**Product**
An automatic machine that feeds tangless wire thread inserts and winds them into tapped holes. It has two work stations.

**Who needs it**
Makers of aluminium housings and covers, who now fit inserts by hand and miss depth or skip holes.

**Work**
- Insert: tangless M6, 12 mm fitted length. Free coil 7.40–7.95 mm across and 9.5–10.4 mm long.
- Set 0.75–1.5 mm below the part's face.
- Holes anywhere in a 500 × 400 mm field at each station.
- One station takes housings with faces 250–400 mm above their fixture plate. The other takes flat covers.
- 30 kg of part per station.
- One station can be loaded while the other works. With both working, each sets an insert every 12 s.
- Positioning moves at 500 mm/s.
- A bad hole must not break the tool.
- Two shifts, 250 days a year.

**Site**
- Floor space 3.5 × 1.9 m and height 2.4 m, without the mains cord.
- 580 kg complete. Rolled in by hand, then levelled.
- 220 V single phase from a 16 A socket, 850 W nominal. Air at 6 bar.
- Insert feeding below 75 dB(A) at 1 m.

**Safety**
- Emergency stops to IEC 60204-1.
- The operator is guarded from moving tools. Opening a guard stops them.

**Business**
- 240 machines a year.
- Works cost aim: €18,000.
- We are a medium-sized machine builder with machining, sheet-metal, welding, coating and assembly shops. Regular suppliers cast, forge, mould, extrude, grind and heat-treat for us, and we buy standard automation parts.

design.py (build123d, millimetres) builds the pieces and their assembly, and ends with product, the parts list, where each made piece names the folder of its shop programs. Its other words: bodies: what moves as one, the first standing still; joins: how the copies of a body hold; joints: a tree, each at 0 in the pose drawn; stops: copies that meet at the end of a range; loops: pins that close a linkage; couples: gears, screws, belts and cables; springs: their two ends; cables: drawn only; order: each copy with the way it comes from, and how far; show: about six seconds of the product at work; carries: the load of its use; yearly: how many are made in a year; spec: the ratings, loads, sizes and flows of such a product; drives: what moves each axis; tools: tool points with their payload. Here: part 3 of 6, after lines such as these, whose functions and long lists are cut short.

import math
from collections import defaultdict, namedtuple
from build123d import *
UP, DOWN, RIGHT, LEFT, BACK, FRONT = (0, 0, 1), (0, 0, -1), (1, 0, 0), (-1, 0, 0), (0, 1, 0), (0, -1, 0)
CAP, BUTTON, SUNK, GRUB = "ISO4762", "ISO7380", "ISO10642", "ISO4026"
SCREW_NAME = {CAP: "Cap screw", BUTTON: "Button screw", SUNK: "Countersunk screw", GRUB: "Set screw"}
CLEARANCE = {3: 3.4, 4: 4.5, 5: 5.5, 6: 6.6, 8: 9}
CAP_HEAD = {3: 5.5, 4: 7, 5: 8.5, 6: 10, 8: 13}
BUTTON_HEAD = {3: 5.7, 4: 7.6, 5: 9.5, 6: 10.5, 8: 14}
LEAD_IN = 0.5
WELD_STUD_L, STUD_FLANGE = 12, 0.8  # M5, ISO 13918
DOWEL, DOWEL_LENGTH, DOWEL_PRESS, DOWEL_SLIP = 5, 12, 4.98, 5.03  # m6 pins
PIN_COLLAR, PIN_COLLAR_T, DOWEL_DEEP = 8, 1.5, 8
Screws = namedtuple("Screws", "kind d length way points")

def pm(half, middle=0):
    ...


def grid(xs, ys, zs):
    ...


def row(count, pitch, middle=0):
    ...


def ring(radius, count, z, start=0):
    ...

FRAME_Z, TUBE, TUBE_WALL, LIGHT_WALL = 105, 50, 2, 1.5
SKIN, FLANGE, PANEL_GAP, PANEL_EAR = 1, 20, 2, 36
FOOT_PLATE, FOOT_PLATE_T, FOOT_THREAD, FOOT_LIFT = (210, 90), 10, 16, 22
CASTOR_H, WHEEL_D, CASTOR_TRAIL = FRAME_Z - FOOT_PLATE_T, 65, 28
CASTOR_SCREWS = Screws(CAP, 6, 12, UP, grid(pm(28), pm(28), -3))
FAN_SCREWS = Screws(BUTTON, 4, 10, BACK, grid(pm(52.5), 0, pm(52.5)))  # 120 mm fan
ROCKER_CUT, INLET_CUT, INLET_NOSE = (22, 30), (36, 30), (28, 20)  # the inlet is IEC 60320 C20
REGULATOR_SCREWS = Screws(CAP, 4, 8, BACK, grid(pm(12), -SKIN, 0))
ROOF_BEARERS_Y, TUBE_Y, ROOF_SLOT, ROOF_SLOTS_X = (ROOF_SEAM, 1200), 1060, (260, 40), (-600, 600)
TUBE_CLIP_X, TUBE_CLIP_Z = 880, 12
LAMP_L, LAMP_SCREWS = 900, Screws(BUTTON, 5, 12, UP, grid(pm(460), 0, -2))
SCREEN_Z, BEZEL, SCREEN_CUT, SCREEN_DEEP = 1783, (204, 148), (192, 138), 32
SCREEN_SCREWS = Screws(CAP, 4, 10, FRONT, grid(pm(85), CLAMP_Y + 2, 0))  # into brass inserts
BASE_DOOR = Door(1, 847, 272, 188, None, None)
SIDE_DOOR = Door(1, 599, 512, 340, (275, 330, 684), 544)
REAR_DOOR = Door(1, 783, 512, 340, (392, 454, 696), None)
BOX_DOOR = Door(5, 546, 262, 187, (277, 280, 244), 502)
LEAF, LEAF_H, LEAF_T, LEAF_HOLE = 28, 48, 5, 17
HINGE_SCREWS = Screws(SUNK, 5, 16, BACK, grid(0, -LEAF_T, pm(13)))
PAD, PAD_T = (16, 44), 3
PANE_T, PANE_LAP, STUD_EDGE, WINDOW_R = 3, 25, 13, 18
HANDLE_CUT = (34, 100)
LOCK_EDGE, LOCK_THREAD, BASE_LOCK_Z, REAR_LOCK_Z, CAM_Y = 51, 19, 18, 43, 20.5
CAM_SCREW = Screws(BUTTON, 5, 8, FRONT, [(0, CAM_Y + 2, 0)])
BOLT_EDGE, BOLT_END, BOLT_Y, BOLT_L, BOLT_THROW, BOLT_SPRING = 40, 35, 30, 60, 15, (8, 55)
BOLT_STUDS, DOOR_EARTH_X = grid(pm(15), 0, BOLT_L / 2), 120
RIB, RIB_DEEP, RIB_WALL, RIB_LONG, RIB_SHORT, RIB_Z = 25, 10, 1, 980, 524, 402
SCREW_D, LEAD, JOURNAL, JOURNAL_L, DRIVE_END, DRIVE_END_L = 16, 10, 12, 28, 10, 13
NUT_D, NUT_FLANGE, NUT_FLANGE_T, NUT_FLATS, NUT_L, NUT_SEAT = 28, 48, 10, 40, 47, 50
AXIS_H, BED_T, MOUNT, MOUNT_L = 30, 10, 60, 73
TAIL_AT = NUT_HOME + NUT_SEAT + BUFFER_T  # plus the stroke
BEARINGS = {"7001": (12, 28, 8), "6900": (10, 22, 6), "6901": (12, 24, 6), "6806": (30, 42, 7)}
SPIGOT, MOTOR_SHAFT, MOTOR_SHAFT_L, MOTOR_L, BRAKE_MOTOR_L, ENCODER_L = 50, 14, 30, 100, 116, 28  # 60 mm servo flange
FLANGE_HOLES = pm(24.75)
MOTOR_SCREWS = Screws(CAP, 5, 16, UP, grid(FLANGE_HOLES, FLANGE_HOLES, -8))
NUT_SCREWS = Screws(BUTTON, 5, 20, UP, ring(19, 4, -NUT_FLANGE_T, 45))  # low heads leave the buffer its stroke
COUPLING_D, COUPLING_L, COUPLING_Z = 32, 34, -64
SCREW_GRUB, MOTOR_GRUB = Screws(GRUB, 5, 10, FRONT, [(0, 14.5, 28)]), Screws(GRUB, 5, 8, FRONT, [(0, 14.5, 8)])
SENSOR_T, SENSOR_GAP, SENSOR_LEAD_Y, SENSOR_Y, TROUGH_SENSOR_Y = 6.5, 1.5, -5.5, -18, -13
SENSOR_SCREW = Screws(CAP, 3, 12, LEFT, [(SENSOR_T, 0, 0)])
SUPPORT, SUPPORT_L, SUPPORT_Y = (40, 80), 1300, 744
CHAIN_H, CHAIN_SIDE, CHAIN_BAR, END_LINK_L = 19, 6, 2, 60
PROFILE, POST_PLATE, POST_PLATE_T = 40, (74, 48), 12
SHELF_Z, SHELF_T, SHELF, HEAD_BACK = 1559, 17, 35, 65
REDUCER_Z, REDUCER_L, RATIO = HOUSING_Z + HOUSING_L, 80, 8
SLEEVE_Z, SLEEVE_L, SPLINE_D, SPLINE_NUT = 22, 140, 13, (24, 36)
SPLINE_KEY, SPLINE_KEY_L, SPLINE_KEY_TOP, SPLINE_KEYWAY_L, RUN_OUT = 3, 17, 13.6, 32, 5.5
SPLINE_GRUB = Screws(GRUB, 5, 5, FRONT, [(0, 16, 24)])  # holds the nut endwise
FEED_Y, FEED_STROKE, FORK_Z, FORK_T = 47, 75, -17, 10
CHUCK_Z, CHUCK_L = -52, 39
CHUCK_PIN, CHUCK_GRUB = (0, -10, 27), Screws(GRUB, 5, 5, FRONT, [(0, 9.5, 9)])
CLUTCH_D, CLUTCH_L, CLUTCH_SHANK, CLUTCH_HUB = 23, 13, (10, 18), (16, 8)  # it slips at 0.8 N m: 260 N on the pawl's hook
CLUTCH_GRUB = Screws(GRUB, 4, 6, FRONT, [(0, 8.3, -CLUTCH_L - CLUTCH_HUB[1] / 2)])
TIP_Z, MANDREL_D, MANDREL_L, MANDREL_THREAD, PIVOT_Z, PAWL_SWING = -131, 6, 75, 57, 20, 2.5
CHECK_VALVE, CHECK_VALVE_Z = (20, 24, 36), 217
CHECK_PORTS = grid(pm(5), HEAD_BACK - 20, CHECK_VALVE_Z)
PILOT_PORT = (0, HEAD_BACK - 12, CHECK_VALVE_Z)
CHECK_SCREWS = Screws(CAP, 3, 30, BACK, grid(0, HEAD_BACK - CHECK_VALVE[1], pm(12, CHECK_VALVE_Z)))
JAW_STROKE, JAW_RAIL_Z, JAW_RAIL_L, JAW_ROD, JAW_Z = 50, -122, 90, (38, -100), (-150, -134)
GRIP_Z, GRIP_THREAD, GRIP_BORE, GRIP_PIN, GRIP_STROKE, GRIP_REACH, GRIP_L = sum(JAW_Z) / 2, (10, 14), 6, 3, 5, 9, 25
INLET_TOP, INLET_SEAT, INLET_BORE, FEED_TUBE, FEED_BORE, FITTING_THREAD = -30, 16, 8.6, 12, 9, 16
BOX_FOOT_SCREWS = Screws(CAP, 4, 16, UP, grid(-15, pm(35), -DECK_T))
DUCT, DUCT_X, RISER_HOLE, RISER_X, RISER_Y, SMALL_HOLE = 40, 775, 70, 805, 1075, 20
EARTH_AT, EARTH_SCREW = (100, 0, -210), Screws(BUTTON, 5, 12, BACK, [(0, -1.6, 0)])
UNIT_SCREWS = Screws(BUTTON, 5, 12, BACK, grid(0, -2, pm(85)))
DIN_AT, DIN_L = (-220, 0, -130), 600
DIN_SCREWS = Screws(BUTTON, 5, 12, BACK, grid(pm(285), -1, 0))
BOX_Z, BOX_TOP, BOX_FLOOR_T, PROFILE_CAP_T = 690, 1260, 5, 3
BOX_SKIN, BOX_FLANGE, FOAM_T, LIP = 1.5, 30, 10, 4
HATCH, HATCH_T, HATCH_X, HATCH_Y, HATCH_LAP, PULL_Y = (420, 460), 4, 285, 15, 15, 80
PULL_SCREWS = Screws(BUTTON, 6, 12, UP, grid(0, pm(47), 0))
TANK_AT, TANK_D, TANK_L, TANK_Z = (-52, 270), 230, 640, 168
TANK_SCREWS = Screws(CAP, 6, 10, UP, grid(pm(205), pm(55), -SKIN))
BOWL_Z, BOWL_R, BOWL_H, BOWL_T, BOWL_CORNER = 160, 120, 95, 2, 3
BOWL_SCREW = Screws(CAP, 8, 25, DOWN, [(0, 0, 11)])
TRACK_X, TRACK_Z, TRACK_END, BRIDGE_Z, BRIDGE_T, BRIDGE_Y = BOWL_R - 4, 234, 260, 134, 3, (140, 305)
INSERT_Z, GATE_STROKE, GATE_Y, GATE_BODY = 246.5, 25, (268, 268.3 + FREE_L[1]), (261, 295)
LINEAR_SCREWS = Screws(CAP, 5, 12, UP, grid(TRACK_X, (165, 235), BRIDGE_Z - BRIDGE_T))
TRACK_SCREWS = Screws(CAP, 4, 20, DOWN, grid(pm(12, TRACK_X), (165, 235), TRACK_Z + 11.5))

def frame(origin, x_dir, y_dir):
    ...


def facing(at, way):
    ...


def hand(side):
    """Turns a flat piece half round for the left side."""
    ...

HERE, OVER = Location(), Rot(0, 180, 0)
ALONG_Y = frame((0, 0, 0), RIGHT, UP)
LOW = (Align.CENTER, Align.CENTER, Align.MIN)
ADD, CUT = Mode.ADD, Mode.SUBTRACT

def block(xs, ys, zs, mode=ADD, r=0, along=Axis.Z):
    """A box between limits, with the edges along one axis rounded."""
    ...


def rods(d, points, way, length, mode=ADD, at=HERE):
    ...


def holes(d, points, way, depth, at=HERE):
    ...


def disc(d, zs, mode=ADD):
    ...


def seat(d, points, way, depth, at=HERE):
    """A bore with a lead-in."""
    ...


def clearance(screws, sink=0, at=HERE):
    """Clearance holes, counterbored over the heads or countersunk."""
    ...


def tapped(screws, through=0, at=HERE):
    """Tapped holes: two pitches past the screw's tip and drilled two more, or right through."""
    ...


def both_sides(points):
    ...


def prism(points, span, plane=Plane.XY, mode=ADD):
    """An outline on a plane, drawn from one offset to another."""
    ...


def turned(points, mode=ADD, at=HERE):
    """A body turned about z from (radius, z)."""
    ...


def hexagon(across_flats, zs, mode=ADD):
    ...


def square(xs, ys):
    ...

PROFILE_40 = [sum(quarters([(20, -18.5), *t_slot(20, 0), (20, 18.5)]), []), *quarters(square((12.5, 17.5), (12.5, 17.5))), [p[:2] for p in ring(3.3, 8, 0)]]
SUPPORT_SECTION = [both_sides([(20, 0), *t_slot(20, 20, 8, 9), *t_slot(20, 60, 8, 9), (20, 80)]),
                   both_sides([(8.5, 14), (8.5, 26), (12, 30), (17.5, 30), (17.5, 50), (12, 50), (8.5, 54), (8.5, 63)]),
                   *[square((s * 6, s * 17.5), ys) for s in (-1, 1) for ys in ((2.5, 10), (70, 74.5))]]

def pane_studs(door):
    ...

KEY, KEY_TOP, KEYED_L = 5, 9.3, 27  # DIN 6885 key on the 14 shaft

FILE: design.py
# Standard parts

def make_screw(kind, d, length):
    with BuildPart() as screw:
        r, tip = d / 2, min(0.12 * d, 0.6)
        head = {CAP: lambda: [(r, 0), (CAP_HEAD[d] / 2, 0), (CAP_HEAD[d] / 2, d)],
                BUTTON: lambda: [(r, 0), (BUTTON_HEAD[d] / 2, 0), (BUTTON_HEAD[d] / 2, 0.15 * d), (0.5 * d, 0.55 * d)],
                SUNK: lambda: [(r, -0.62 * d), (1.12 * d, 0)], GRUB: lambda: [(r, 0)]}[kind]()
        top = head[-1][1]
        turned([(0, -length), (r - tip, -length), (r, tip - length), *head, (0, top)])
        hexagon({CAP: 0.8, GRUB: 0.5}.get(kind, 0.62) * d, (top - 0.4 * d, top), CUT)
    return screw.part


def hex_nut(d, across_flats, height):
    with BuildPart() as nut:
        hexagon(across_flats, (0, height))
        disc(d, (0, height), CUT)
    return nut.part


def make_pane_nut():  # run down only snug: its washer leaves 7 MPa on the acrylic
    with BuildPart() as nut:
        disc(12, (0, 1))
        hexagon(7, (1, 4.2))
        disc(6.6, (4.2, 6))
        disc(4, (0, 6), CUT)
    return nut.part


def collar(bore, outside, height):
    with BuildPart() as piece:
        disc(outside, (0, height))
        disc(bore, (0, height), CUT)
    return piece.part


def bearing_ring(size, outer):  # the ball row is a rib on the inner ring that runs in the outer ring's groove
    bore, outside, width = BEARINGS[size]
    play, back = 0.04 * outer, (outside if outer else bore) / 2
    land, race = (bore / 2 + share * (outside - bore) + play for share in (0.16, 0.36))
    low, high = pm(width / 4 + play, width / 2)
    with BuildPart() as piece:
        turned([(back, 0), (land, 0), (land, low), (race, low), (race, high), (land, high), (land, width), (back, width)])
    return piece.part


def plain_pin(d, length):
    with BuildPart() as pin:
        disc(d, (0, length))
        chamfer(pin.edges().filter_by(GeomType.CIRCLE).sort_by(Axis.Z)[-1], 0.1 * d)
    return pin.part


def make_diamond_pin():
    """The second pin of each pair: relieved along x, it takes up the error in the holes' pitch."""
    with BuildPart() as pin:
        add(plain_pin(DOWEL, DOWEL_LENGTH))
        rods(PIN_COLLAR, [(0, 0, DOWEL_LENGTH / 2 - PIN_COLLAR_T)], UP, PIN_COLLAR_T - 0.15)
        for s in (-1, 1):
            prism([(s * 0.3, 3), (s * 2, 0), (s * 0.3, -3), (s * 3, -3), (s * 3, 3)], (DOWEL_LENGTH / 2, DOWEL_LENGTH), mode=CUT)
    return pin.part


def make_slot_nut():
    with BuildPart() as nut:
        prism(both_sides([(3.9, 1), (3.9, LIP), (7, LIP), (7, 7), (4, 9)]), pm(10))
        holes(5, [(0, 0, 0)], BACK, 10)
    return nut.part


def make_parallel_key():
    with BuildPart() as key:
        block((4, 4 + KEY), pm(KEY / 2), (-27, -7), r=2.4, along=Axis.X)
    return key.part


def make_spline_key():
    with BuildPart() as key:
        block(pm(SPLINE_KEY / 2, SPLINE_NUT[0] / 2), pm(SPLINE_KEY / 2), pm(SPLINE_KEY_L / 2, SPLINE_NUT[1] / 2), r=1.4, along=Axis.X)
    return key.part


def make_weld_stud():
    with BuildPart() as stud:
        turned([(0, 0), (3.25, 0), (3.25, STUD_FLANGE), (2.5, STUD_FLANGE), (2.5, WELD_STUD_L - 0.5), (2, WELD_STUD_L), (0, WELD_STUD_L)])
    return stud.part


def make_circlip():
    with BuildPart() as clip:
        disc(13.4, (0, 1))
        disc(9.6, (0, 1), CUT)
        block(pm(0.8), (0, 8), (0, 1), CUT)
    return clip.part


# Cabinet fittings

FOOT_STUD = (48, 180)


def make_levelling_foot():
    with BuildPart() as foot:
        turned([(0, 15), (45, 15), (45, 22), (18, FOOT_STUD[0]), (FOOT_THREAD / 2, FOOT_STUD[0]), (FOOT_THREAD / 2, FOOT_STUD[1]), (0, FOOT_STUD[1])])
        hexagon(24, (FOOT_STUD[0], FOOT_STUD[0] + 12))
    return foot.part


def make_foot_pad():
    with BuildPart() as pad:
        turned([(0, 0), (44, 0), (46, 2), (46, 15), (0, 15)])
    return pad.part


def make_castor_fork():
    axle = (CASTOR_TRAIL, -22, WHEEL_D / 2 - CASTOR_H)
    with BuildPart() as fork:
        block(pm(37), pm(37), (-3, 0), r=6)
        disc(50, (-18, -3))
        for span in ((-20, -17), (17, 20)):
            prism([(-27, -10), (32, -10), (CASTOR_TRAIL + 18, axle[2] - 14, 10), (CASTOR_TRAIL - 16, axle[2] - 14, 10), (-27, -24)], span, Plane.XZ)
        rods(10, [axle], BACK, 44)
        for span in ((-25, -20), (20, 25)):  # the axle's head and nut
            prism([(axle[0] + x, axle[2] + z) for x, z, _ in ring(8, 6, 0)], span, Plane.XZ)
        holes(CLEARANCE[6], CASTOR_SCREWS.points, UP, 3)
    return fork.part


def make_castor_wheel():
    with BuildPart() as wheel:
        turned([(5.05, -16.5), (WHEEL_D / 2, -16.5, 5), (WHEEL_D / 2, 16.5, 5), (5.05, 16.5)], at=Pos(CASTOR_TRAIL, 0, WHEEL_D / 2 - CASTOR_H) * ALONG_Y)
    return wheel.part


def hinge_leaf(side, knuckles):
    block((side * (LEAF_T + 0.2), side * LEAF), (-LEAF_T, 0), pm(LEAF_H / 2))
    for zs in knuckles:
        rods(2 * LEAF_T - 0.4, [(0, -LEAF_T, zs[0])], UP, zs[1] - zs[0])
        block((0, side * 6), (-LEAF_T, -0.4), zs)
    clearance(HINGE_SCREWS, at=Pos(side * LEAF_HOLE, 0, 0))


def make_hinge_frame_leaf():
    with BuildPart() as leaf:
        hinge_leaf(-1, [(-LEAF_H / 2, -10), (10, LEAF_H / 2)])
        rods(5, [(0, -LEAF_T, -10)], UP, 20)
    return leaf.part


def make_hinge_door_leaf():
    with BuildPart() as leaf:
        hinge_leaf(1, [pm(9.95)])
        holes(5.1, [(0, -LEAF_T, -10)], UP, 20)
    return leaf.part


def make_door_magnet():
    with BuildPart() as magnet:
        rods(12, [(0, 0, 0)], FRONT, FLANGE)
        rods(5, [(0, 0, 0)], BACK, 6)
    return magnet.part


def snap_in(w, h, deep):
    """The body behind a panel's face on y = 0, with a barbed spring arm at the top and bottom."""
    block(pm(w / 2 - 0.1), (0, deep), pm(h / 2 - 3))
    for s in (-1, 1):
        prism([(y, s * (h / 2 + z)) for y, z in [(0, -1.2), (0, -0.05), (SKIN + 0.05, -0.05), (SKIN + 0.05, 0.5), (7, -0.4), (deep, -0.4), (deep, -3.5),
                                                 (deep - 1.5, -3.5), (deep - 1.5, -1.2)]], pm(5), Plane.YZ)


def make_flush_handle():
    w, h = HANDLE_CUT
    with BuildPart() as handle:
        block(pm(w / 2 + 5), (-1.5, 0), pm(h / 2 + 6), r=4, along=Axis.Y)
        snap_in(w, h, 16)
        block(pm(w / 2 - 2), (-1.5, 14), pm(h / 2 - 5), CUT, 3, Axis.Y)
    return handle.part


def make_lock_body():
    with BuildPart() as lock:
        block(pm(16), (-6, 0), (-62, 24), r=15, along=Axis.Y)
        rods(LOCK_THREAD, [(0, 0, 0)], BACK, CAM_Y - 0.5)
        rods(18, [(0, -6, -44)], FRONT, 2)
        holes(12.1, [(0, -6, 0)], BACK, 30)
    return lock.part


def make_lock_plug():
    with BuildPart() as plug:
        rods(12, [(0, -6.1, 0)], BACK, CAM_Y + 6.1)
        rods(20, [(0, -6.1, 0)], FRONT, 4)
        block(pm(3.5), (CAM_Y, CAM_Y + 1.9), pm(3.5))
        prism([(-4, -10), (-4, -16), (-13, -20, 3), (-13, -38, 5), (13, -38, 5), (13, -20, 3), (4, -16), (4, -10)], pm(1.2), Plane(Rot(0, -40, 0)))  # the key
        tapped(CAM_SCREW)
    return plug.part


def make_bolt_case():
    with BuildPart() as case:
        block(pm(22), (0, 2), (0, BOLT_L))
        block(pm(2), (0, BOLT_Y), (0, BOLT_L))
        rods(18, [(0, BOLT_Y, 0)], UP, BOLT_L)
        for d, low, high in ((8.1, 0, BOLT_L), (11.4, *BOLT_SPRING), (14, BOLT_SPRING[0] - 3, BOLT_SPRING[0] + BOLT_THROW)):
            holes(d, [(0, BOLT_Y, low)], UP, high - low)
        holes(CLEARANCE[6], BOLT_STUDS, BACK, 2)
    return case.part


def make_bolt_pin():
    with BuildPart() as pin:
        disc(8, (-5 - BOLT_THROW, BOLT_L + 12))
        disc(13.8, (BOLT_SPRING[0] - 3, BOLT_SPRING[0]))
        disc(18, (BOLT_L + 8, BOLT_L + 16))
    return pin.part


def make_pull_handle():
    with BuildPart() as pull:
        prism([(-56, 0), (-38, 0), (-36, 24, 5), (36, 24, 5), (38, 0), (56, 0), (48, 33, 8), (-48, 33, 8)], pm(10), Plane.YZ)
        tapped(PULL_SCREWS, at=Pos(0, 0, -HATCH_T))
    return pull.part


def make_profile_cap():
    with BuildPart() as cap:
        block(pm(PROFILE / 2), pm(PROFILE / 2), (0, PROFILE_CAP_T), r=2)
        for hollow in PROFILE_40[1:5]:
            prism(hollow, (-8, 0))
    return cap.part


def make_support_cap():
    with BuildPart() as cap:
        block(pm(SUPPORT[0] / 2), (0, SUPPORT[1]), (0, 4), r=2)
        prism(SUPPORT_SECTION[1], (-8, 0))
    return cap.part


def wire_duct(length):
    with BuildPart() as duct:
        block(pm(DUCT / 2), (0, DUCT), (0, length))
        block(pm(DUCT / 2 - 1.5), (1.5, DUCT - 1.5), (0, length), CUT)
        with Locations(*grid(0, DUCT / 2, row(length // 25 - 1, 25, length / 2))):
            Box(DUCT, 26, 8, mode=CUT)
    return duct.part


COLUMN_DUCT, DECK_DUCT = 500, 380


def snap_bushing(hole, panel):
    r = hole / 2 - 0.05
    with BuildPart() as bushing:
        turned([(r - 1.2, 1.5), (r - 1.2, -panel - 4), (r - 0.4, -panel - 4), (r + 0.5, -panel - 0.05), (r, -panel - 0.05), (r, 0), (r + 3, 0), (r + 3, 1.5)])
    return bushing.part


def make_tube_clip():
    with BuildPart() as clip:
        block(pm(15), pm(19), (0, 4), r=3)
        block(pm(5), pm(FEED_TUBE + 2.5), (0, TUBE_CLIP_Z + FEED_TUBE / 2 + 2.5), r=4, along=Axis.X)
        block(pm(5), pm(FEED_TUBE + 0.5), pm(FEED_TUBE / 2 + 0.5, TUBE_CLIP_Z), CUT, 2, Axis.X)
    return clip.part


def make_roof_grommet():
    with BuildPart() as grommet:
        rim = lambda out, zs, mode=ADD: block(pm(ROOF_SLOT[0] / 2 + out), pm(ROOF_SLOT[1] / 2 + out), zs, mode, 15 + out)
        rim(0.45, (-SKIN - 4, -SKIN - 0.05))
        chamfer(grommet.edges().group_by(Axis.Z)[0], 1)
        rim(-0.05, (-SKIN - 1, 0))
        rim(3, (0, 1.5))
        rim(-1.25, (-SKIN - 4, 1.5), CUT)
    return grommet.part


def chain_links(length, wide, screws, dividers=()):
    with BuildPart() as chain:
        block(pm(length / 2), pm(wide / 2 + CHAIN_SIDE), (0, CHAIN_H))
        block(pm(length / 2), pm(wide / 2), (CHAIN_BAR, CHAIN_H - CHAIN_BAR), CUT)
        for y in dividers:
            block(pm(length / 2), pm(0.75, y), (0, CHAIN_H))
        with Locations(*grid(row(length // 30, 30), 0, CHAIN_BAR)):
            Box(16, wide, CHAIN_H, align=LOW, mode=CUT)
        clearance(screws)
    return chain.part


# Guides, screws and motors

def rail_section(guide, play=0):
    w, h = guide.width / 2 + play, guide.height
    return both_sides([(w, 0), (w, 0.45 * h), (w - 0.1 * h, 0.58 * h), (w - 0.1 * h, 0.68 * h), (w, 0.8 * h), (w, h + play)])


def guide_rail(guide, length, count):
    with BuildPart() as rail:
        prism(rail_section(guide), pm(length / 2))
        seats = grid(0, guide.height - guide.sink, row(count, guide.pitch))
        holes(CLEARANCE[guide.screw] + 0.1, seats, FRONT, guide.height)
        holes(CAP_HEAD[guide.screw] * 1.1, seats, BACK, guide.sink)
    return rail.part


def block_holes(guide):
    return grid(pm(guide.across / 2), guide.top, pm(guide.along / 2))


def guide_block(guide):
    waist, deep = min(guide.block_w / 2, 24), 14 if guide.thread > 3 else 4
    with BuildPart() as carriage:
        block(pm(waist), (0.22 * guide.top, guide.top), pm(guide.steel_l / 2))
        block(pm(guide.block_w / 2), (guide.top - deep, guide.top), pm(guide.steel_l / 2))
        block(pm(waist - 0.5), (0.22 * guide.top, 0.96 * guide.top), pm(guide.block_l / 2))  # end caps with wipers
        prism(rail_section(guide, 0.05), pm(guide.block_l), mode=CUT)
        holes(guide.thread, block_holes(guide), FRONT, deep)
    return carriage.part


def thread_length(stroke):
    return TAIL_AT + stroke + 5


def ball_screw(stroke):
    end, r = thread_length(stroke), DRIVE_END / 2
    with BuildPart() as screw:
        turned([(0, -JOURNAL_L - DRIVE_END_L), (r, -JOURNAL_L - DRIVE_END_L), (r, -JOURNAL_L), (JOURNAL / 2, -JOURNAL_L), (JOURNAL / 2, 0), (SCREW_D / 2, 0),
                (SCREW_D / 2, end),
                (r, end), (r, end + 6), (4.8, end + 6), (4.8, end + 7.1), (r, end + 7.1), (r, end + 8.5), (r - 0.5, end + 9), (0, end + 9)])
        block(pm(r), (r - 0.5, r), (-JOURNAL_L - DRIVE_END_L, -JOURNAL_L - 2), CUT)
    return screw.part


def make_ball_nut():
    with BuildPart() as nut:
        disc(NUT_FLANGE, (-NUT_FLANGE_T, 0))
        block(pm(NUT_FLATS / 2), pm(NUT_FLANGE), (-NUT_FLANGE_T, 0), Mode.INTERSECT)
        disc(NUT_D - 0.03, (0, NUT_L))
        disc(SCREW_D + 0.1, (-NUT_FLANGE_T, NUT_L), CUT)
        holes(CLEARANCE[5], NUT_SCREWS.points, UP, NUT_FLANGE_T)
    return nut.part


def make_bearing_nut():
    with BuildPart() as nut:
        turned([(JOURNAL / 2, 0), (8, 0), (8, -3), (11, -3), (11, -11), (JOURNAL / 2, -11)])
        block(pm(9.5), pm(9.5), (-11, 0), Mode.INTERSECT)
    return nut.part


def make_coupling():
    r = COUPLING_D / 2
    with BuildPart() as coupling:
        turned([(MOTOR_SHAFT / 2, 0), (r, 0), (r, 15), (r - 3, 15), (r - 3, 21), (r, 21), (r, COUPLING_L), (DRIVE_END / 2, COUPLING_L), (DRIVE_END / 2, 22),
                (MOTOR_SHAFT / 2, 22)])
        holes(5, [(0, 0, grub.points[0][2]) for grub in (SCREW_GRUB, MOTOR_GRUB)], BACK, r)
    return coupling.part


MOTOR_PLUGS, MOTOR_PLUG_Y = (-5.5, 5.5, 14.5), -20  # power, encoder, brake


def servo_motor(length):
    with BuildPart() as motor:
        block(pm(MOUNT / 2), pm(MOUNT / 2 - 0.2), (ENCODER_L - length, 0), r=2)
        with Locations(*grid(pm(30), pm(30), -8 - length / 2)):
            Box(21, 21, length, mode=CUT)
        block(pm(19), (-8, 27), (-length, ENCODER_L - length), r=5)  # encoder cap
        rods(10, grid(MOTOR_PLUGS[:2], -8, ENCODER_L / 2 - length), FRONT, -8 - MOTOR_PLUG_Y)  # keyed power and encoder plugs
        if length == BRAKE_MOTOR_L:
            rods(7, [(MOTOR_PLUGS[2], -8, ENCODER_L / 2 - length)], FRONT, -8 - MOTOR_PLUG_Y)
        disc(SPIGOT - 0.03, (0, 3))
        disc(MOTOR_SHAFT + 0.1, (-10, 3), CUT)
        disc(31, (-62, -10), CUT)
        holes(CLEARANCE[5], MOTOR_SCREWS.points, UP, 8)
    return motor.part


def make_motor_rotor():
    with BuildPart() as rotor:
        turned([(0, -61.9), (15, -61.9), (15, -10.1), (MOTOR_SHAFT / 2, -10.1), (MOTOR_SHAFT / 2, MOTOR_SHAFT_L - 0.5), (6.5, MOTOR_SHAFT_L), (0, MOTOR_SHAFT_L)])
        block(pm(7), (6.5, 8), (9, MOTOR_SHAFT_L), CUT)
    return rotor.part


HUB_GRUB = Screws(GRUB, 5, 5, FRONT, [(0, 11.5, REDUCER_L - 20)])


def make_reducer_case():
    with BuildPart() as case:
        disc(58, (0, REDUCER_L))
        for zs in ((0, 10), (REDUCER_L - 10, REDUCER_L)):
            block(pm(MOUNT / 2), pm(MOUNT / 2), zs, r=4)
        disc(SPIGOT - 0.03, (-3, 0))
        disc(SPIGOT, (REDUCER_L - 3.5, REDUCER_L), CUT)
        disc(MOTOR_SHAFT + 0.1, (-3, 10), CUT)
        disc(40.2, (10, 46), CUT)
        disc(24.1, (46, REDUCER_L), CUT)
        holes(7, [(0, 0, HUB_GRUB.points[0][2])], BACK, 30)
        holes(5, grid(FLANGE_HOLES, FLANGE_HOLES, 0), UP, REDUCER_L)
    return case.part


def make_reducer_output():
    with BuildPart() as output:
        turned([(0, -MOTOR_SHAFT_L), (6.5, -MOTOR_SHAFT_L), (6.99, 0.5 - MOTOR_SHAFT_L), (6.99, 10.05), (20, 10.05), (20, 36), (0, 36)])
        add(make_parallel_key(), mode=CUT)
    return output.part


def make_reducer_input():
    with BuildPart() as hub:
        turned([(0, 36.05), (15, 36.05), (15, 45.95), (12, 45.95), (12, REDUCER_L - 8), (7, REDUCER_L - 8), (7, 48), (0, 48)])
        holes(5, [(0, 0, HUB_GRUB.points[0][2])], BACK, 12)
    return hub.part


def make_spline_nut():
    with BuildPart() as nut:
        disc(SPLINE_NUT[0] - 0.02, (0, SPLINE_NUT[1]))
        disc(SPLINE_D + 0.1, (0, SPLINE_NUT[1]), CUT)
        rods(2.9, grid(pm(SPLINE_D / 2), 0, 0), UP, SPLINE_NUT[1])  # ball rows
        add(make_spline_key(), mode=CUT)
        holes(5.2, SPLINE_GRUB.points, FRONT, SPLINE_GRUB.length)
    return nut.part


def make_spline_shaft():
    shoulder, top = FORK_Z + FORK_T, SLEEVE_Z + SPLINE_NUT[1] + FEED_STROKE + 1
    with BuildPart() as shaft:
        disc(SPLINE_D, (shoulder, top))
        disc(JOURNAL, (CHUCK_Z + 20, shoulder))
        holes(3, grid(pm(SPLINE_D / 2), 0, shoulder + 6), UP, top - shoulder)
        holes(DOWEL_SLIP, [CHUCK_PIN], BACK, 20, Pos(0, 0, CHUCK_Z))
    return shaft.part


def make_clutch_body():
    (shank, reach), r = CLUTCH_SHANK, CLUTCH_D / 2
    with BuildPart() as body:
        turned([(0, -CLUTCH_L), (r - 1, -CLUTCH_L), (r, 1 - CLUTCH_L), (r, 0), (shank / 2, 0), (shank / 2, reach - LEAD_IN), (shank / 2 - LEAD_IN, reach), (0, reach)])
        block(pm(shank / 2), (shank / 2 - 0.5, shank), pm(4, CHUCK_GRUB.points[0][2]), CUT)
        disc(CLUTCH_HUB[0] + 0.06, (-CLUTCH_L, -2), CUT)
        disc(CLUTCH_D - 4, (-8, -2), CUT)
    return body.part


def make_clutch_hub():
    end = -CLUTCH_L - CLUTCH_HUB[1]
    with BuildPart() as hub:
        disc(CLUTCH_HUB[0], (end, -2.03))
        disc(CLUTCH_D - 4.06, (-7.97, -2.03))
        seat(MANDREL_D + 0.02, [(0, 0, end)], UP, TIP_Z + MANDREL_L - CHUCK_Z - end)
        holes(CLUTCH_GRUB.d, [(0, 0, CLUTCH_GRUB.points[0][2])], BACK, CLUTCH_HUB[0])
    return hub.part


PAWL_SPRING_AT = (-1.8, 0, 11)


def make_mandrel():
    with BuildPart() as mandrel:
        turned([(0, 0), (1.8, 0), (MANDREL_D / 2, 1.5), (MANDREL_D / 2, MANDREL_L - 0.5), (2.5, MANDREL_L), (0, MANDREL_L)])
        block((PAWL_SPRING_AT[0], 4), pm(1), (2, 46), CUT)
        rods(1.2, [(0.4, -1, PIVOT_Z)], BACK, 2)  # pivot pin
        block(pm(3), (2.3, 4), pm(3, CHUCK_Z + CLUTCH_GRUB.points[0][2] - TIP_Z), CUT)
    return mandrel.part


def make_pawl():
    with BuildPart() as pawl:
        prism([(0.8, 2.5), (2.2, 2.5), (3.2, 3.6), (3.2, 4.4), (2.2, 5.4), (1.9, PIVOT_Z), (0, 44), (PAWL_SPRING_AT[0], 44), (-1.1, PIVOT_Z - 2), (0.8, 14)], pm(0.95),
              Plane.XZ)
        holes(1.26, [(0.4, -1, PIVOT_Z)], BACK, 2)
    return pawl.part


AirCylinder = namedtuple("AirCylinder", "bore outside stroke dead nose rod reach")
FEED_CYLINDER = AirCylinder(16, 18.5, FEED_STROKE, 45, 10, 5, SHELF_T - FORK_Z - 1)
JAW_CYLINDER = AirCylinder(10, 14, JAW_STROKE, 32, 8, 4, 26)
GATE_CYLINDER = AirCylinder(10, 14, GATE_STROKE, 32, 8, 4, 21)


def cylinder_ports(cylinder):
    return -cylinder.dead / 2, 6 - cylinder.dead - cylinder.stroke


def cylinder_body(cylinder):
    """The nose points along +z from its shoulder; two flow-control elbows stand on +x."""
    length = cylinder.dead + cylinder.stroke
    with BuildPart() as body:
        disc(cylinder.outside, (-length, 0))
        disc(cylinder.nose, (0, 8))
        rods(8, grid(0, 0, cylinder_ports(cylinder)), RIGHT, 15)
        disc(cylinder.bore, (10 - length, 16 + cylinder.stroke - length), CUT)
        disc(cylinder.rod + 0.1, (10 - length, 8), CUT)
    return body.part


def cylinder_rod(cylinder):
    """Drawn retracted."""
    back = 10 - cylinder.dead - cylinder.stroke
    with BuildPart() as rod:
        disc(cylinder.bore - 0.1, (back, back + 6))
        disc(cylinder.rod, (back, cylinder.reach))
    return rod.part


def threaded_sensor(d, length):
    with BuildPart() as sensor:
        disc(d, (0, length))
        hexagon(d + 2, (length, length + d))
    return sensor.part


def make_grip_cylinder():
    """The pin points along +z from the end of the threaded body; the hose goes on a nipple behind the hexagon."""
    d, length = GRIP_THREAD
    with BuildPart() as body:
        disc(d, (-length, 0))
        hexagon(12, (-length - 5, -length))
        disc(5, (-GRIP_L, -length))
        disc(GRIP_BORE, (-length, 6 + GRIP_STROKE - length), CUT)
        disc(GRIP_PIN + 0.1, (-length, 0), CUT)
    return body.part


def make_grip_pin():
    back = -GRIP_THREAD[1]
    with BuildPart() as pin:
        disc(GRIP_BORE - 0.1, (back, back + 6))
        disc(GRIP_PIN, (back, GRIP_REACH))
    return pin.part


def make_check_valve():
    wide, deep, high = CHECK_VALVE
    with BuildPart() as valve:
        block(pm(wide / 2), (HEAD_BACK - deep, HEAD_BACK), pm(high / 2, CHECK_VALVE_Z))
        for way in (UP, DOWN):
            rods(7.5, CHECK_PORTS, way, high / 2 + 5)  # push-in ports
        rods(7.5, [PILOT_PORT], UP, high / 2 + 5)
        clearance(CHECK_SCREWS)
    return valve.part


def make_limit_sensor():
    with BuildPart() as sensor:
        block((0, SENSOR_T), (-8, 20), pm(6))
        clearance(SENSOR_SCREW)
    return sensor.part


# Controls and pneumatics

def make_touchscreen():
    with BuildPart() as case:
        block(pm(BEZEL[0] / 2), (-6, 0), pm(BEZEL[1] / 2), r=6, along=Axis.Y)
        block(pm(SCREEN_CUT[0] / 2 - 0.5), (0, SCREEN_DEEP), pm(SCREEN_CUT[1] / 2 - 0.5))
        add(make_touchscreen_glass(), mode=CUT)
        tapped(SCREEN_SCREWS)
    return case.part


def plain_block(xs, ys, zs, r=0):
    with BuildPart() as piece:
        block(xs, ys, zs, r=r)
    return piece.part


def make_touchscreen_glass():
    return plain_block(pm(78), (-6, -4), (-37, 51))


STATION_H, STATION_BUTTONS, STOP_Y = 68, (-58, -4), 54


def deck_box(w, deep, h):
    block(pm(w / 2), pm(deep / 2), (0, h), r=5)
    for turn in (HERE, hand(-1)):
        tapped(BOX_FOOT_SCREWS, at=turn)


def make_button_station():
    with BuildPart() as station:
        deck_box(74, 184, STATION_H)
        block(pm(38), pm(93), (STATION_H - 20, STATION_H), r=6)  # lid
        rods(20, [(0, 92, 26)], BACK, 20)  # gland
        rods(30, grid(0, STATION_BUTTONS, STATION_H), UP, 3)
        holes(8, grid(pm(30), pm(85), STATION_H), DOWN, 3)  # the lid's screws
    return station.part


def make_station_button():
    with BuildPart() as button:
        turned([(0, 3), (14.5, 3), (14.5, 10), (11.5, 11), (11, 9.5), (0, 9.5)])
    return button.part


def make_stop_collar():
    return plain_pin(32, 14)


def make_stop_mushroom():
    with BuildPart() as head:
        turned([(0, 14), (13, 14), (13, 18), (20, 19), (20, 29, 5), (0, 32)])
    return head.part


TEACH_H, TEACH_BUTTONS = 52, [(-30, -28), (-12, -8), (12, -28), (30, -8), (-28, 18), (14, 18)]


def make_teach_box():
    with BuildPart() as box:
        deck_box(94, 100, TEACH_H)
    return box.part


def make_teach_plug():
    with BuildPart() as plug:
        prism([(-21, -50), (11, -50), (11, -72), (0, -88), (-10, -88), (-21, -72)], (12, 28))  # D-sub 9 hood
    return plug.part


def make_torque_display():
    with BuildPart() as box:
        deck_box(160, 112, 38)
    return box.part


def make_display_bezel():
    with BuildPart() as bezel:
        block(pm(74), pm(50), (38, 44), r=4)
        block(pm(55), pm(33), (42, 44), CUT)
    return bezel.part


def make_rocker_switch():
    w, h = ROCKER_CUT
    with BuildPart() as switch:
        block(pm(w / 2 + 2), (-2, 0), pm(h / 2 + 2))
        snap_in(w, h, 24)
        prism([(-2, -12), (-3, -12), (-4, 0), (-8, 12), (-2, 12)], pm(9), Plane.YZ)
    return switch.part


def make_mains_inlet():
    w, h = INLET_CUT
    with BuildPart() as inlet:
        block(pm(w / 2 + 2), (-3, 0), pm(h / 2 + 2))
        snap_in(w, h, 24)
        block(pm(INLET_NOSE[0] / 2), (-3, 14), pm(INLET_NOSE[1] / 2), CUT)
    return inlet.part


def make_mains_plug():
    with BuildPart() as plug:
        block(pm(INLET_NOSE[0] / 2), (-3, 14), pm(INLET_NOSE[1] / 2))
        block(pm(16), (-36, -3), pm(12), r=4, along=Axis.Y)
        rods(12, [(0, -36, 0)], FRONT, 16)
    return plug.part


def panel_socket(thread, head, out, deep, bore=0):
    """A round fitting through a panel whose face is z = 0."""
    with BuildPart() as socket:
        turned([(bore / 2, -deep), (thread / 2, -deep), (thread / 2, 0), (head / 2, 0), (head / 2, 0.5 * out), (0.38 * head, 0.55 * out), (0.38 * head, out),
                (bore / 2, out)])
    return socket.part


G_QUARTER, G_EIGHTH, BOWL_THREAD = 13.16, 9.73, 27


def make_filter_regulator():
    with BuildPart() as regulator:
        block(pm(20), (0, 46), pm(20), r=3)
        turned([(0, 20), (19, 20), (19, 34), (14, 36), (14, 66, 3), (0, 66)], at=Pos(0, 25, 0))
        tapped(REGULATOR_SCREWS)
        rods(14, [(-20, 25, 0)], LEFT, 16)  # outlet fitting
        holes(G_QUARTER, [(20, 25, 0)], LEFT, 11)
        holes(G_EIGHTH, [(0, 46, 0)], FRONT, 9)
        holes(BOWL_THREAD, [(0, 25, -20)], UP, 9)
    return regulator.part


def make_filter_bowl():
    with BuildPart() as bowl:
        turned([(0, -13), (BOWL_THREAD / 2, -13), (BOWL_THREAD / 2, -20), (16, -20), (16, -76, 10), (4, -76), (4, -92), (0, -92)], at=Pos(0, 25, 0))
    return bowl.part


def make_pressure_gauge():
    with BuildPart() as gauge:
        turned([(0, 39), (G_EIGHTH / 2, 39), (G_EIGHTH / 2, 46), (7, 46), (7, 52), (21, 52), (21, 72), (19, 72), (19, 70), (0, 70)], at=facing((0, 0, 0), BACK))
    return gauge.part


def make_shut_off_valve():
    with BuildPart() as valve:
        turned([(0, 11), (G_QUARTER / 2, 11), (G_QUARTER / 2, 20), (8, 20), (8, 28), (13, 28), (13, 58), (8, 58), (8, 70), (6, 70), (6, 92), (0, 92)],
               at=facing((0, 25, 0), RIGHT))  # G1/4 inlet
    return valve.part


def make_cabinet_fan():
    with BuildPart() as fan:
        block(pm(60), (SKIN, 26), pm(60), r=5, along=Axis.Y)
        holes(114, [(0, 0, 0)], BACK, 26)
        rods(44, [(0, 4, 0)], BACK, 22)
        with Locations(*[Pos(0, 24, 0) * Rot(0, a, 0) for a in (45, -45)]):
            Box(118, 4, 6)
        with Locations(*[Pos(0, 12, 0) * Rot(0, 72 * k, 0) * Pos(36, 0, 0) * Rot(25, 0, 0) for k in range(5)]):
            Box(36, 1.5, 28)
        tapped(FAN_SCREWS, 20)
    return fan.part


def wall_unit(w, deep, h=156):
    """A case on a back plate with a fixing hole at each end; it stands out toward -y."""
    block(pm(w / 2), (-deep, 0), pm(h / 2))
    block(pm(min(w / 2, 20)), (-2, 0), pm(92))
    clearance(UNIT_SCREWS)


DRIVE_DEEP, DRIVE_PLUGS = 135, grid(pm(11), -143, pm(45)) + [(0, -143, 0)]


def make_servo_drive():
    with BuildPart() as drive:
        wall_unit(46, DRIVE_DEEP)
        with Locations(*[(x, y + 4, z) for x, y, z in DRIVE_PLUGS]):  # mains, motor, command, encoder and safe-torque-off plugs
            Box(12, 8, 36)
        with Locations(*grid(-23, row(5, 12, -45), 0)):  # heat sink
            Box(20, 7, 160, mode=CUT)
    return drive.part


def make_motion_controller():
    with BuildPart() as controller:
        wall_unit(240, 40)
        for z in pm(62):
            block(pm(110), (-52, -40), pm(7, z))
    return controller.part


def plain_unit(w, deep, h):
    with BuildPart() as unit:
        wall_unit(w, deep, h)
        block(pm(w / 2 - 6), (-deep - 8, -deep), (8 - h / 2, 28 - h / 2))
    return unit.part


VALVES_Z = row(6, 20)
GALLERY_PORT = (-18, -24, 65)  # a tapping of the supply gallery, ahead of the valves and regulators


def make_valve_manifold():
    with BuildPart() as manifold:
        wall_unit(56, 24, 140)
        with Locations(*grid(14, -38, VALVES_Z)):
            Box(96, 28, 18)
        rods(14, grid(62, -38, VALVES_Z[:3:2]), RIGHT, 18)  # regulator knobs
    return manifold.part


def make_din_rail():  # EN 60715, 35 x 7.5
    with BuildPart() as rail:
        prism([(0, -13.5), (0, 13.5), (-6.5, 13.5), (-6.5, 17.5), (-7.5, 17.5), (-7.5, 12.5), (-1, 12.5), (-1, -12.5), (-7.5, -12.5), (-7.5, -17.5), (-6.5, -17.5),
               (-6.5, -13.5)], pm(DIN_L / 2), Plane.YZ)
        clearance(DIN_SCREWS)
    return rail.part


DIN_UNITS = [("Circuit breaker", -258), ("Contactor", -176), ("Contactor", -129), ("Safety relay", 5), ("Terminal row", 150), ("Branch breaker", -220),
             ("Drive breaker", -86), ("Drive breaker", -48)]
DIN_SIZES = {"Circuit breaker": (36, 75, 82), "Branch breaker": (36, 75, 82), "Drive breaker": (36, 75, 82), "Contactor": (45, 88, 78), "Safety relay": (45, 115, 100),
             "Terminal row": (210, 48, 58)}


def din_unit(piece):
    w, deep, h = DIN_SIZES[piece]
    with BuildPart() as unit:
        block(pm(w / 2), (-0.65 * deep, -7.5), pm(h / 2))
        block(pm(w / 2), (-deep, -7.5), pm(h / 4))
        for s in (-1, 1):
            prism([(y, s * z) for y, z in [(-7.5, 17.55), (-6.45, 17.55), (-6.45, 17), (-3, 18), (-3, 19), (-7.5, 19)]], pm(w / 2), Plane.YZ)
    return unit.part


def make_hood_lamp():
    with BuildPart() as lamp:
        block(pm(LAMP_L / 2), pm(12), (-22, 0), r=4)
        block(pm(LAMP_L / 2 + 20), pm(8), (-2, 0))
        clearance(LAMP_SCREWS)
    return lamp.part


def make_earth_lug():
    with BuildPart() as lug:
        block((-12, 5), (0, 1), pm(5), r=4.5, along=Axis.Y)
        rods(4.5, [(-8, -1.3, 0)], LEFT, 9)
        holes(5.3, [(0, 0, 0)], BACK, 1)
    return lug.part


def make_wall_plug():
    with BuildPart() as plug:
        prism([(-6, 0), (6, 0), (18, 26), (18, 42), (-18, 42), (-18, 26)], (0, 28))
        rods(4, [(-8, 42, 9), (8, 42, 9), (0, 42, 21)], BACK, 18)
    return plug.part


TANK_PORTS = row(3, 152)


def make_air_tank():
    r, end = TANK_D / 2, TANK_L / 2
    with BuildPart() as tank:
        axis = facing((0, 0, TANK_Z), RIGHT)
        for x in pm(205):
            prism(both_sides([(105, 0), (105, 70), (80, 110)]), pm(20, x), Plane.YZ)
            prism(both_sides([(100, 6), (100, 68), (74, 110)]), pm(20, x), Plane.YZ, CUT)
        rods(24, grid(TANK_PORTS, 0, TANK_Z), UP, r + 22)
        rods(48, [(TANK_PORTS[2], 0, TANK_Z + r + 16)], UP, 36)  # safety valve
        rods(16, [(0, 0, TANK_Z)], DOWN, r + 20)
        rods(16, [(-end - 25, 0, TANK_Z)], RIGHT, TANK_L + 60)
        for wall, mode in ((0, ADD), (2.5, CUT)):
            turned([(0, wall - end), (30, wall - end, 150), (r - wall, 26 + wall - end, 70), (r - wall, end - 26 - wall, 70), (30, end - wall, 150), (0, end - wall)],
                   mode, axis)
        holes(6, TANK_SCREWS.points, UP, 8)
    return tank.part


# Vibratory drives

def spring_seats():
    return [Rot(0, 0, 120 * k + 90) * Pos(70, 0, 105) * Rot(15, 0, 0) for k in range(3)]


def make_vibrator_base():
    with BuildPart() as base:
        turned([(0, 20), (100, 20), (100, 62, 4), (0, 62)])
        with Locations(*[place * Pos(0, 13, -38) for place in spring_seats()]):
            Box(36, 20, 30)
    return base.part


def make_vibrator_coil():
    with BuildPart() as coil:
        block(pm(33), pm(15), (62, 124))
        block(pm(22), pm(28), (78, 118), r=8)
    return coil.part


def make_vibrator_spring():
    return plain_block(pm(16), pm(3), pm(39))


def make_vibrator_top():
    with BuildPart() as top:
        disc(190, (BOWL_Z - 12, BOWL_Z))
        block(pm(33), pm(15), (125, BOWL_Z))  # armature
        with Locations(*[place * Pos(0, 13, 35) for place in spring_seats()]):
            Box(36, 20, 22)
        tapped(BOWL_SCREW, at=Pos(0, 0, BOWL_Z + BOWL_T))
    return top.part


def make_vibrator_foot():
    with BuildPart() as foot:
        disc(30, (0, 20))
        disc(6, (0, 12), CUT)
    return foot.part


def make_linear_vibrator():
    with BuildPart() as feeder:
        prism(square((150, 250), (BRIDGE_Z, TRACK_Z)), pm(22, TRACK_X), Plane.YZ)
        prism([(166, BRIDGE_Z + 40), (245, BRIDGE_Z + 40), (234, TRACK_Z - 16), (155, TRACK_Z - 16)], pm(22, TRACK_X), Plane.YZ, CUT)
        block(pm(18, TRACK_X), (180, 220), (BRIDGE_Z + 40, TRACK_Z - 18))
        tapped(LINEAR_SCREWS)
        tapped(TRACK_SCREWS)
    return feeder.part


# Assembly: where each copy sits, what it moves with, and when it goes in

PLACES, BODIES = defaultdict(list), defaultdict(list)
ORDER, JOINS, JOINTS, STOPS, COUPLES, LOOPS, SPRINGS, DRIVES, TOOLS, CABLES = ([] for _ in range(10))
SIDES, EARTHS = {-1: "left", 1: "right"}, {}


def numbers(vector):
    return [round(v, 4) + 0 for v in vector]

class Bench:
    """A sub-assembly's frame, the body that it belongs to, and the steps that build it."""

    def __init__(self, place, body, steps):
        self.place, self.body, self.steps = place, body, steps

    def at(self, place=HERE, body=None):
        return Bench(self.place * place, body or self.body, self.steps)

    def aside(self, place=HERE, body=None):
        return Bench(self.place * place, body or self.body, [])

    def point(self, p=(0, 0, 0)):
        return numbers((self.place * Pos(p)).position)

    def way(self, way):
        return numbers((self.place * Pos(way)).position - self.place.position)

    def copy(self, piece, place=HERE, body=None):
        PLACES[piece].append(self.place * place)
        name = f"{piece}-{len(PLACES[piece])}"
        BODIES[body or self.body].append(name)
        return name

    def put(self, names, way, travel=60):
        self.steps.append({"put": names, "from": self.way(way), "travel": travel})
        return names

    def fit(self, piece, place=HERE, way=UP, travel=60, **joins):
        name = self.copy(piece, place)
        self.put([name], way, travel)
        for how, others in joins.items():
            JOINS.extend([name, other, how] for other in ([others] if isinstance(others, str) else others))
        return name

    def unit(self, pieces, way=UP, travel=60):
        """The parts of one bought unit: names, or (name, place) or (name, place, body)."""
        return self.put([self.copy(*([p] if isinstance(p, str) else p)) for p in pieces], way, travel)

    def screw(self, screws, *places, clear=None):
        """clear: a further move that takes the screws out of a corner."""
        piece = f"{SCREW_NAME[screws.kind]} M{screws.d}x{screws.length}"
        for place in places or [HERE]:
            bench = self.at(place)
            names = bench.put([bench.copy(piece, facing(p, -Vector(screws.way))) for p in screws.points], -Vector(screws.way), screws.length + 10)
            if clear:
                self.steps[-1] = {"put": names, "path": [bench.way(-Vector(screws.way) * (screws.length + 10)), self.way(clear)]}
        return names

    def nuts(self, piece, screws, grip, place=HERE):
        """A nut for each screw; grip: from the screw's head to the nut."""
        bench = self.at(place)
        bench.put([bench.copy(piece, facing(Vector(p) + Vector(screws.way) * grip, screws.way)) for p in screws.points], screws.way, 20)

    def pins(self, pins, into):
        out, (first, second) = -Vector(pins.way), map(Vector, pins.points)
        for piece, p in zip(("Dowel", "Diamond pin"), (first, second)):
            self.fit(piece, Plane(p - out * DOWEL_LENGTH / 2, second - first, out).location, out, 20, press=into)

    def earth(self, name, wall=None, screw=EARTH_SCREW, stud="Weld stud"):
        """A ring lug on a face that lies on y = 0 and is kept bare there: on a stud welded to the wall, or under a screw. Its wire leaves along -x."""
        lug = self.at(Pos(0, -1 - STUD_FLANGE * bool(wall), 0))
        if wall:
            JOINS.append([wall, self.fit(stud, facing((0, 0, 0), FRONT), FRONT, 30), "weld"])
        lug.fit("Earth lug", way=FRONT, travel=30)
        lug.fit("Toothed washer", facing((0, 0, 0), FRONT), FRONT, 30)
        if wall:
            lug.fit("Nut M5", facing((0, -0.6, 0), FRONT), FRONT, 30)
        else:
            self.screw(screw)
        EARTHS[name] = [self.body, lug.point((-50, -3, 0)), lug.point((-17, -1.3, 0))]

    def rivet_nuts(self, screws, grip, wall, *places):
        """Sets a nut in the wall for each screw; grip: from the screw's head to the wall."""
        spots = [place * facing(Vector(p) + Vector(screws.way) * grip, screws.way) for place in places for p in screws.points]
        JOINS.extend([nut, wall, "crimp"] for nut in self.put([self.copy("Rivet nut", spot) for spot in spots], -Vector(screws.way), 25))

    def rail(self, piece, guide, screws, blocks):
        """Lays a guide rail with its blocks, (place along it, body); they are pushed along to uncover the screws."""
        _, *names = self.unit([piece + " rail", *[(piece + " block", Pos(0, 0, z), body) for z, body in blocks]], BACK)
        free = lambda p, shift: all(abs(p[2] - z - shift) > guide.block_l / 2 + guide.screw for z, _ in blocks)
        turns = defaultdict(list)
        for p in screws.points:
            turns[next(shift for k in range(30) if free(p, shift := -math.copysign(5 * k, p[2])))].append(p)
        for shift, points in turns.items():
            self.screw(screws._replace(points=points))
            if shift:
                self.steps[-1]["aside"] = {name: self.way((0, 0, shift)) for name in names}

    def bring(self, name, other, way=UP, travel=100):
        self.steps.append({"group": name, "steps": other.steps})
        self.put(["@" + name], way, travel)

    def joint(self, name, kind, moves, axis, at=(0, 0, 0), **more):
        JOINTS.append({"name": name, "type": kind, "on": self.body, "moves": moves, "at": self.point(at), "axis": self.way(axis), **more})

    def bearing(self, size, z, turns_with, way):
        return self.unit([(f"Bearing {size} inner", Pos(0, 0, z), turns_with), (f"Bearing {size} outer", Pos(0, 0, z))], way)


def stop(joint, at, *between):
    STOPS.append({"joint": joint, "at": at, "between": list(between)})


def across_x(y, z, length):
    return frame((-length / 2, y, z), BACK, UP)


def across_y(x, z, length, middle=0):
    return Pos(x, middle + length / 2, z) * ALONG_Y


def corners(half_x, half_y, middle=0):
    """For each corner: its signs, the place of its foot plate, and a point measured in from it."""
    for sx in (-1, 1):
        for sy in (-1, 1):
            x, y = sx * half_x, middle + sy * half_y
            yield sx, sy, frame((x, y, FRAME_Z - FOOT_PLATE_T / 2), (-sx, 0, 0), (0, -sy, 0)), lambda u, v, x=x, y=y, sx=sx, sy=sy: Pos(x - sx * u, y - sy * v, 0)


def fit_feet(bench, spots, foot, castor):
    for _, _, _, inward in spots:
        wheel = bench.at(inward(*castor) * Pos(0, 0, CASTOR_H))
        wheel.unit(["Castor fork", "Castor wheel"], DOWN)
        wheel.screw(CASTOR_SCREWS)
        leg = bench.aside(inward(*foot) * Pos(0, 0, FOOT_LIFT))
        stud, _ = leg.unit(["Levelling foot", "Foot pad"])
        leg.fit("Foot nut", Pos(0, 0, CASTOR_H - FOOT_LIFT - 8), UP, 130)
        bench.bring(stud.lower(), leg, DOWN, 110)


def fit_bolt(door, name):
    """The bolt shoots behind a tab on the frame, so the other door's lock has a fixed edge to catch."""
    low, high = grid(0, BOLT_Y, BOLT_SPRING)
    case, pin, spring = door.unit(["Bolt case", ("Bolt pin", Pos(0, BOLT_Y, 0), name), ("Bolt spring", Pos(low))])
    door.steps[-1] = {"put": [case, pin, spring], "path": [door.way((0, 200, 0)), door.way((1200, 0, 0))]}  # in through the open left side
    door.put([door.copy("Nut M5", facing((x, 2, z), BACK)) for x, _, z in BOLT_STUDS], BACK)
    door.joint(name, "slide", name, UP, low, range=[0, BOLT_THROW])
    for at in (0, BOLT_THROW):
        stop(name, at, pin, case)
    SPRINGS.append({"copy": spring, "from": [door.body, door.point(high)], "to": [name, door.point(low)]})


def hang_door(bench, name, piece, door, place, magnet, swing, jamb=None, lock_z=None):
    leaf, post, after = bench.aside(place, name), bench.at(place), None
    bolted, bolt = door in (BASE_DOOR, REAR_DOOR) and lock_z is None, Pos(door.far - BOLT_EDGE, SKIN, BOLT_END - door.half)
    seats = [Pos(-LEAF_HOLE, 0, z) for z in pm(door.hinges)]
    if jamb:
        post.rivet_nuts(HINGE_SCREWS, LEAF_T + SKIN * (door != BASE_DOOR), jamb, *seats)
    sheet = leaf.fit(piece)
    for z in pm(door.hinges):
        leaf.fit("Hinge pad", Pos(LEAF_HOLE, SKIN, z), BACK, weld=sheet)  # spot welded
    if door == REAR_DOOR:
        x, y = door.window[0], SKIN + RIB_DEEP / 2
        for s in (-1, 1):  # stitch welded
            leaf.fit("Long door rib", Pos(x + s * (RIB_SHORT + RIB) / 2, y, -RIB_LONG / 2), BACK, weld=sheet)
            leaf.fit("Short door rib", Pos(x - RIB_SHORT / 2, y, s * RIB_Z) * Rot(0, 90, 0), BACK, weld=sheet)
    if bolted:
        JOINS.extend([sheet, stud, "weld"] for stud in leaf.put([leaf.copy("Weld stud", bolt * facing(p, BACK)) for p in BOLT_STUDS], BACK))
        after = {name + " bolt": BOLT_THROW}
    if door == BASE_DOOR:
        leaf.at(Pos(DOOR_EARTH_X, SKIN, 0) * hand(-1)).earth(name, sheet)
    if door in (SIDE_DOOR, REAR_DOOR):
        studs = leaf.put([leaf.copy("Pane stud", facing(p, BACK)) for p in pane_studs(door)], FRONT)
        JOINS.extend([stud, sheet, "press"] for stud in studs)  # self-clinching
        leaf.fit("Side pane" if door == SIDE_DOOR else "Rear pane", Pos(door.window[0], SKIN, 0), BACK)
        leaf.put([leaf.copy("Pane nut", Pos(0, SKIN + PANE_T, 0) * facing(p, BACK)) for p in pane_studs(door)], BACK)
    if door == BOX_DOOR:
        for part in ("Box pane", "Window frame"):
            leaf.fit(part, Pos(door.window[0], 0, 0), FRONT, glue=sheet)  # foam tape
    if door.handle:
        leaf.fit("Flush handle", Pos(door.handle, 0, 0), FRONT, snap=sheet)
    if lock_z is not None:
        lock, key = leaf.at(Pos(door.far - LOCK_EDGE, 0, lock_z)), name + " lock"
        barrel = lock.unit(["Lock body", ("Lock plug", HERE, key)], FRONT)
        lock.fit("Lock nut", facing((0, SKIN, 0), BACK), BACK)
        lock.at(body=key).fit("Lock cam", Pos(0, CAM_Y, 0), BACK)
        lock.at(body=key).screw(CAM_SCREW)
        after = {key: 90}
    for z in pm(door.hinges):
        hinge = leaf.at(Pos(0, 0, z))
        leaves = hinge.unit(["Hinge door leaf", ("Hinge frame leaf", HERE, bench.body)], FRONT)
        hinge.screw(HINGE_SCREWS, Pos(LEAF_HOLE, 0, 0))
        hinge.nuts("Nut M5", HINGE_SCREWS, LEAF_T + SKIN + PAD_T, Pos(LEAF_HOLE, 0, 0))
    post.bring(name, leaf, FRONT)
    post.screw(HINGE_SCREWS, *seats)
    # Each door is held shut by its magnetic catch; open, it stays where it is put, on its upright hinges
    post.joint(name, "hinge", name, DOWN, (0, -LEAF_T, 0), range=[0, swing], holds_by=[sheet, magnet], **({"after": after} if after else {}))
    stop(name, 0, sheet, magnet)
    if swing == 180:
        stop(name, swing, *leaves)
    if lock_z is not None:
        lock.joint(key, "hinge", key, BACK, holds_by=barrel)  # it makes a quarter turn between the lock's own stops
    if bolted:
        fit_bolt(post.at(bolt, name), name + " bolt")
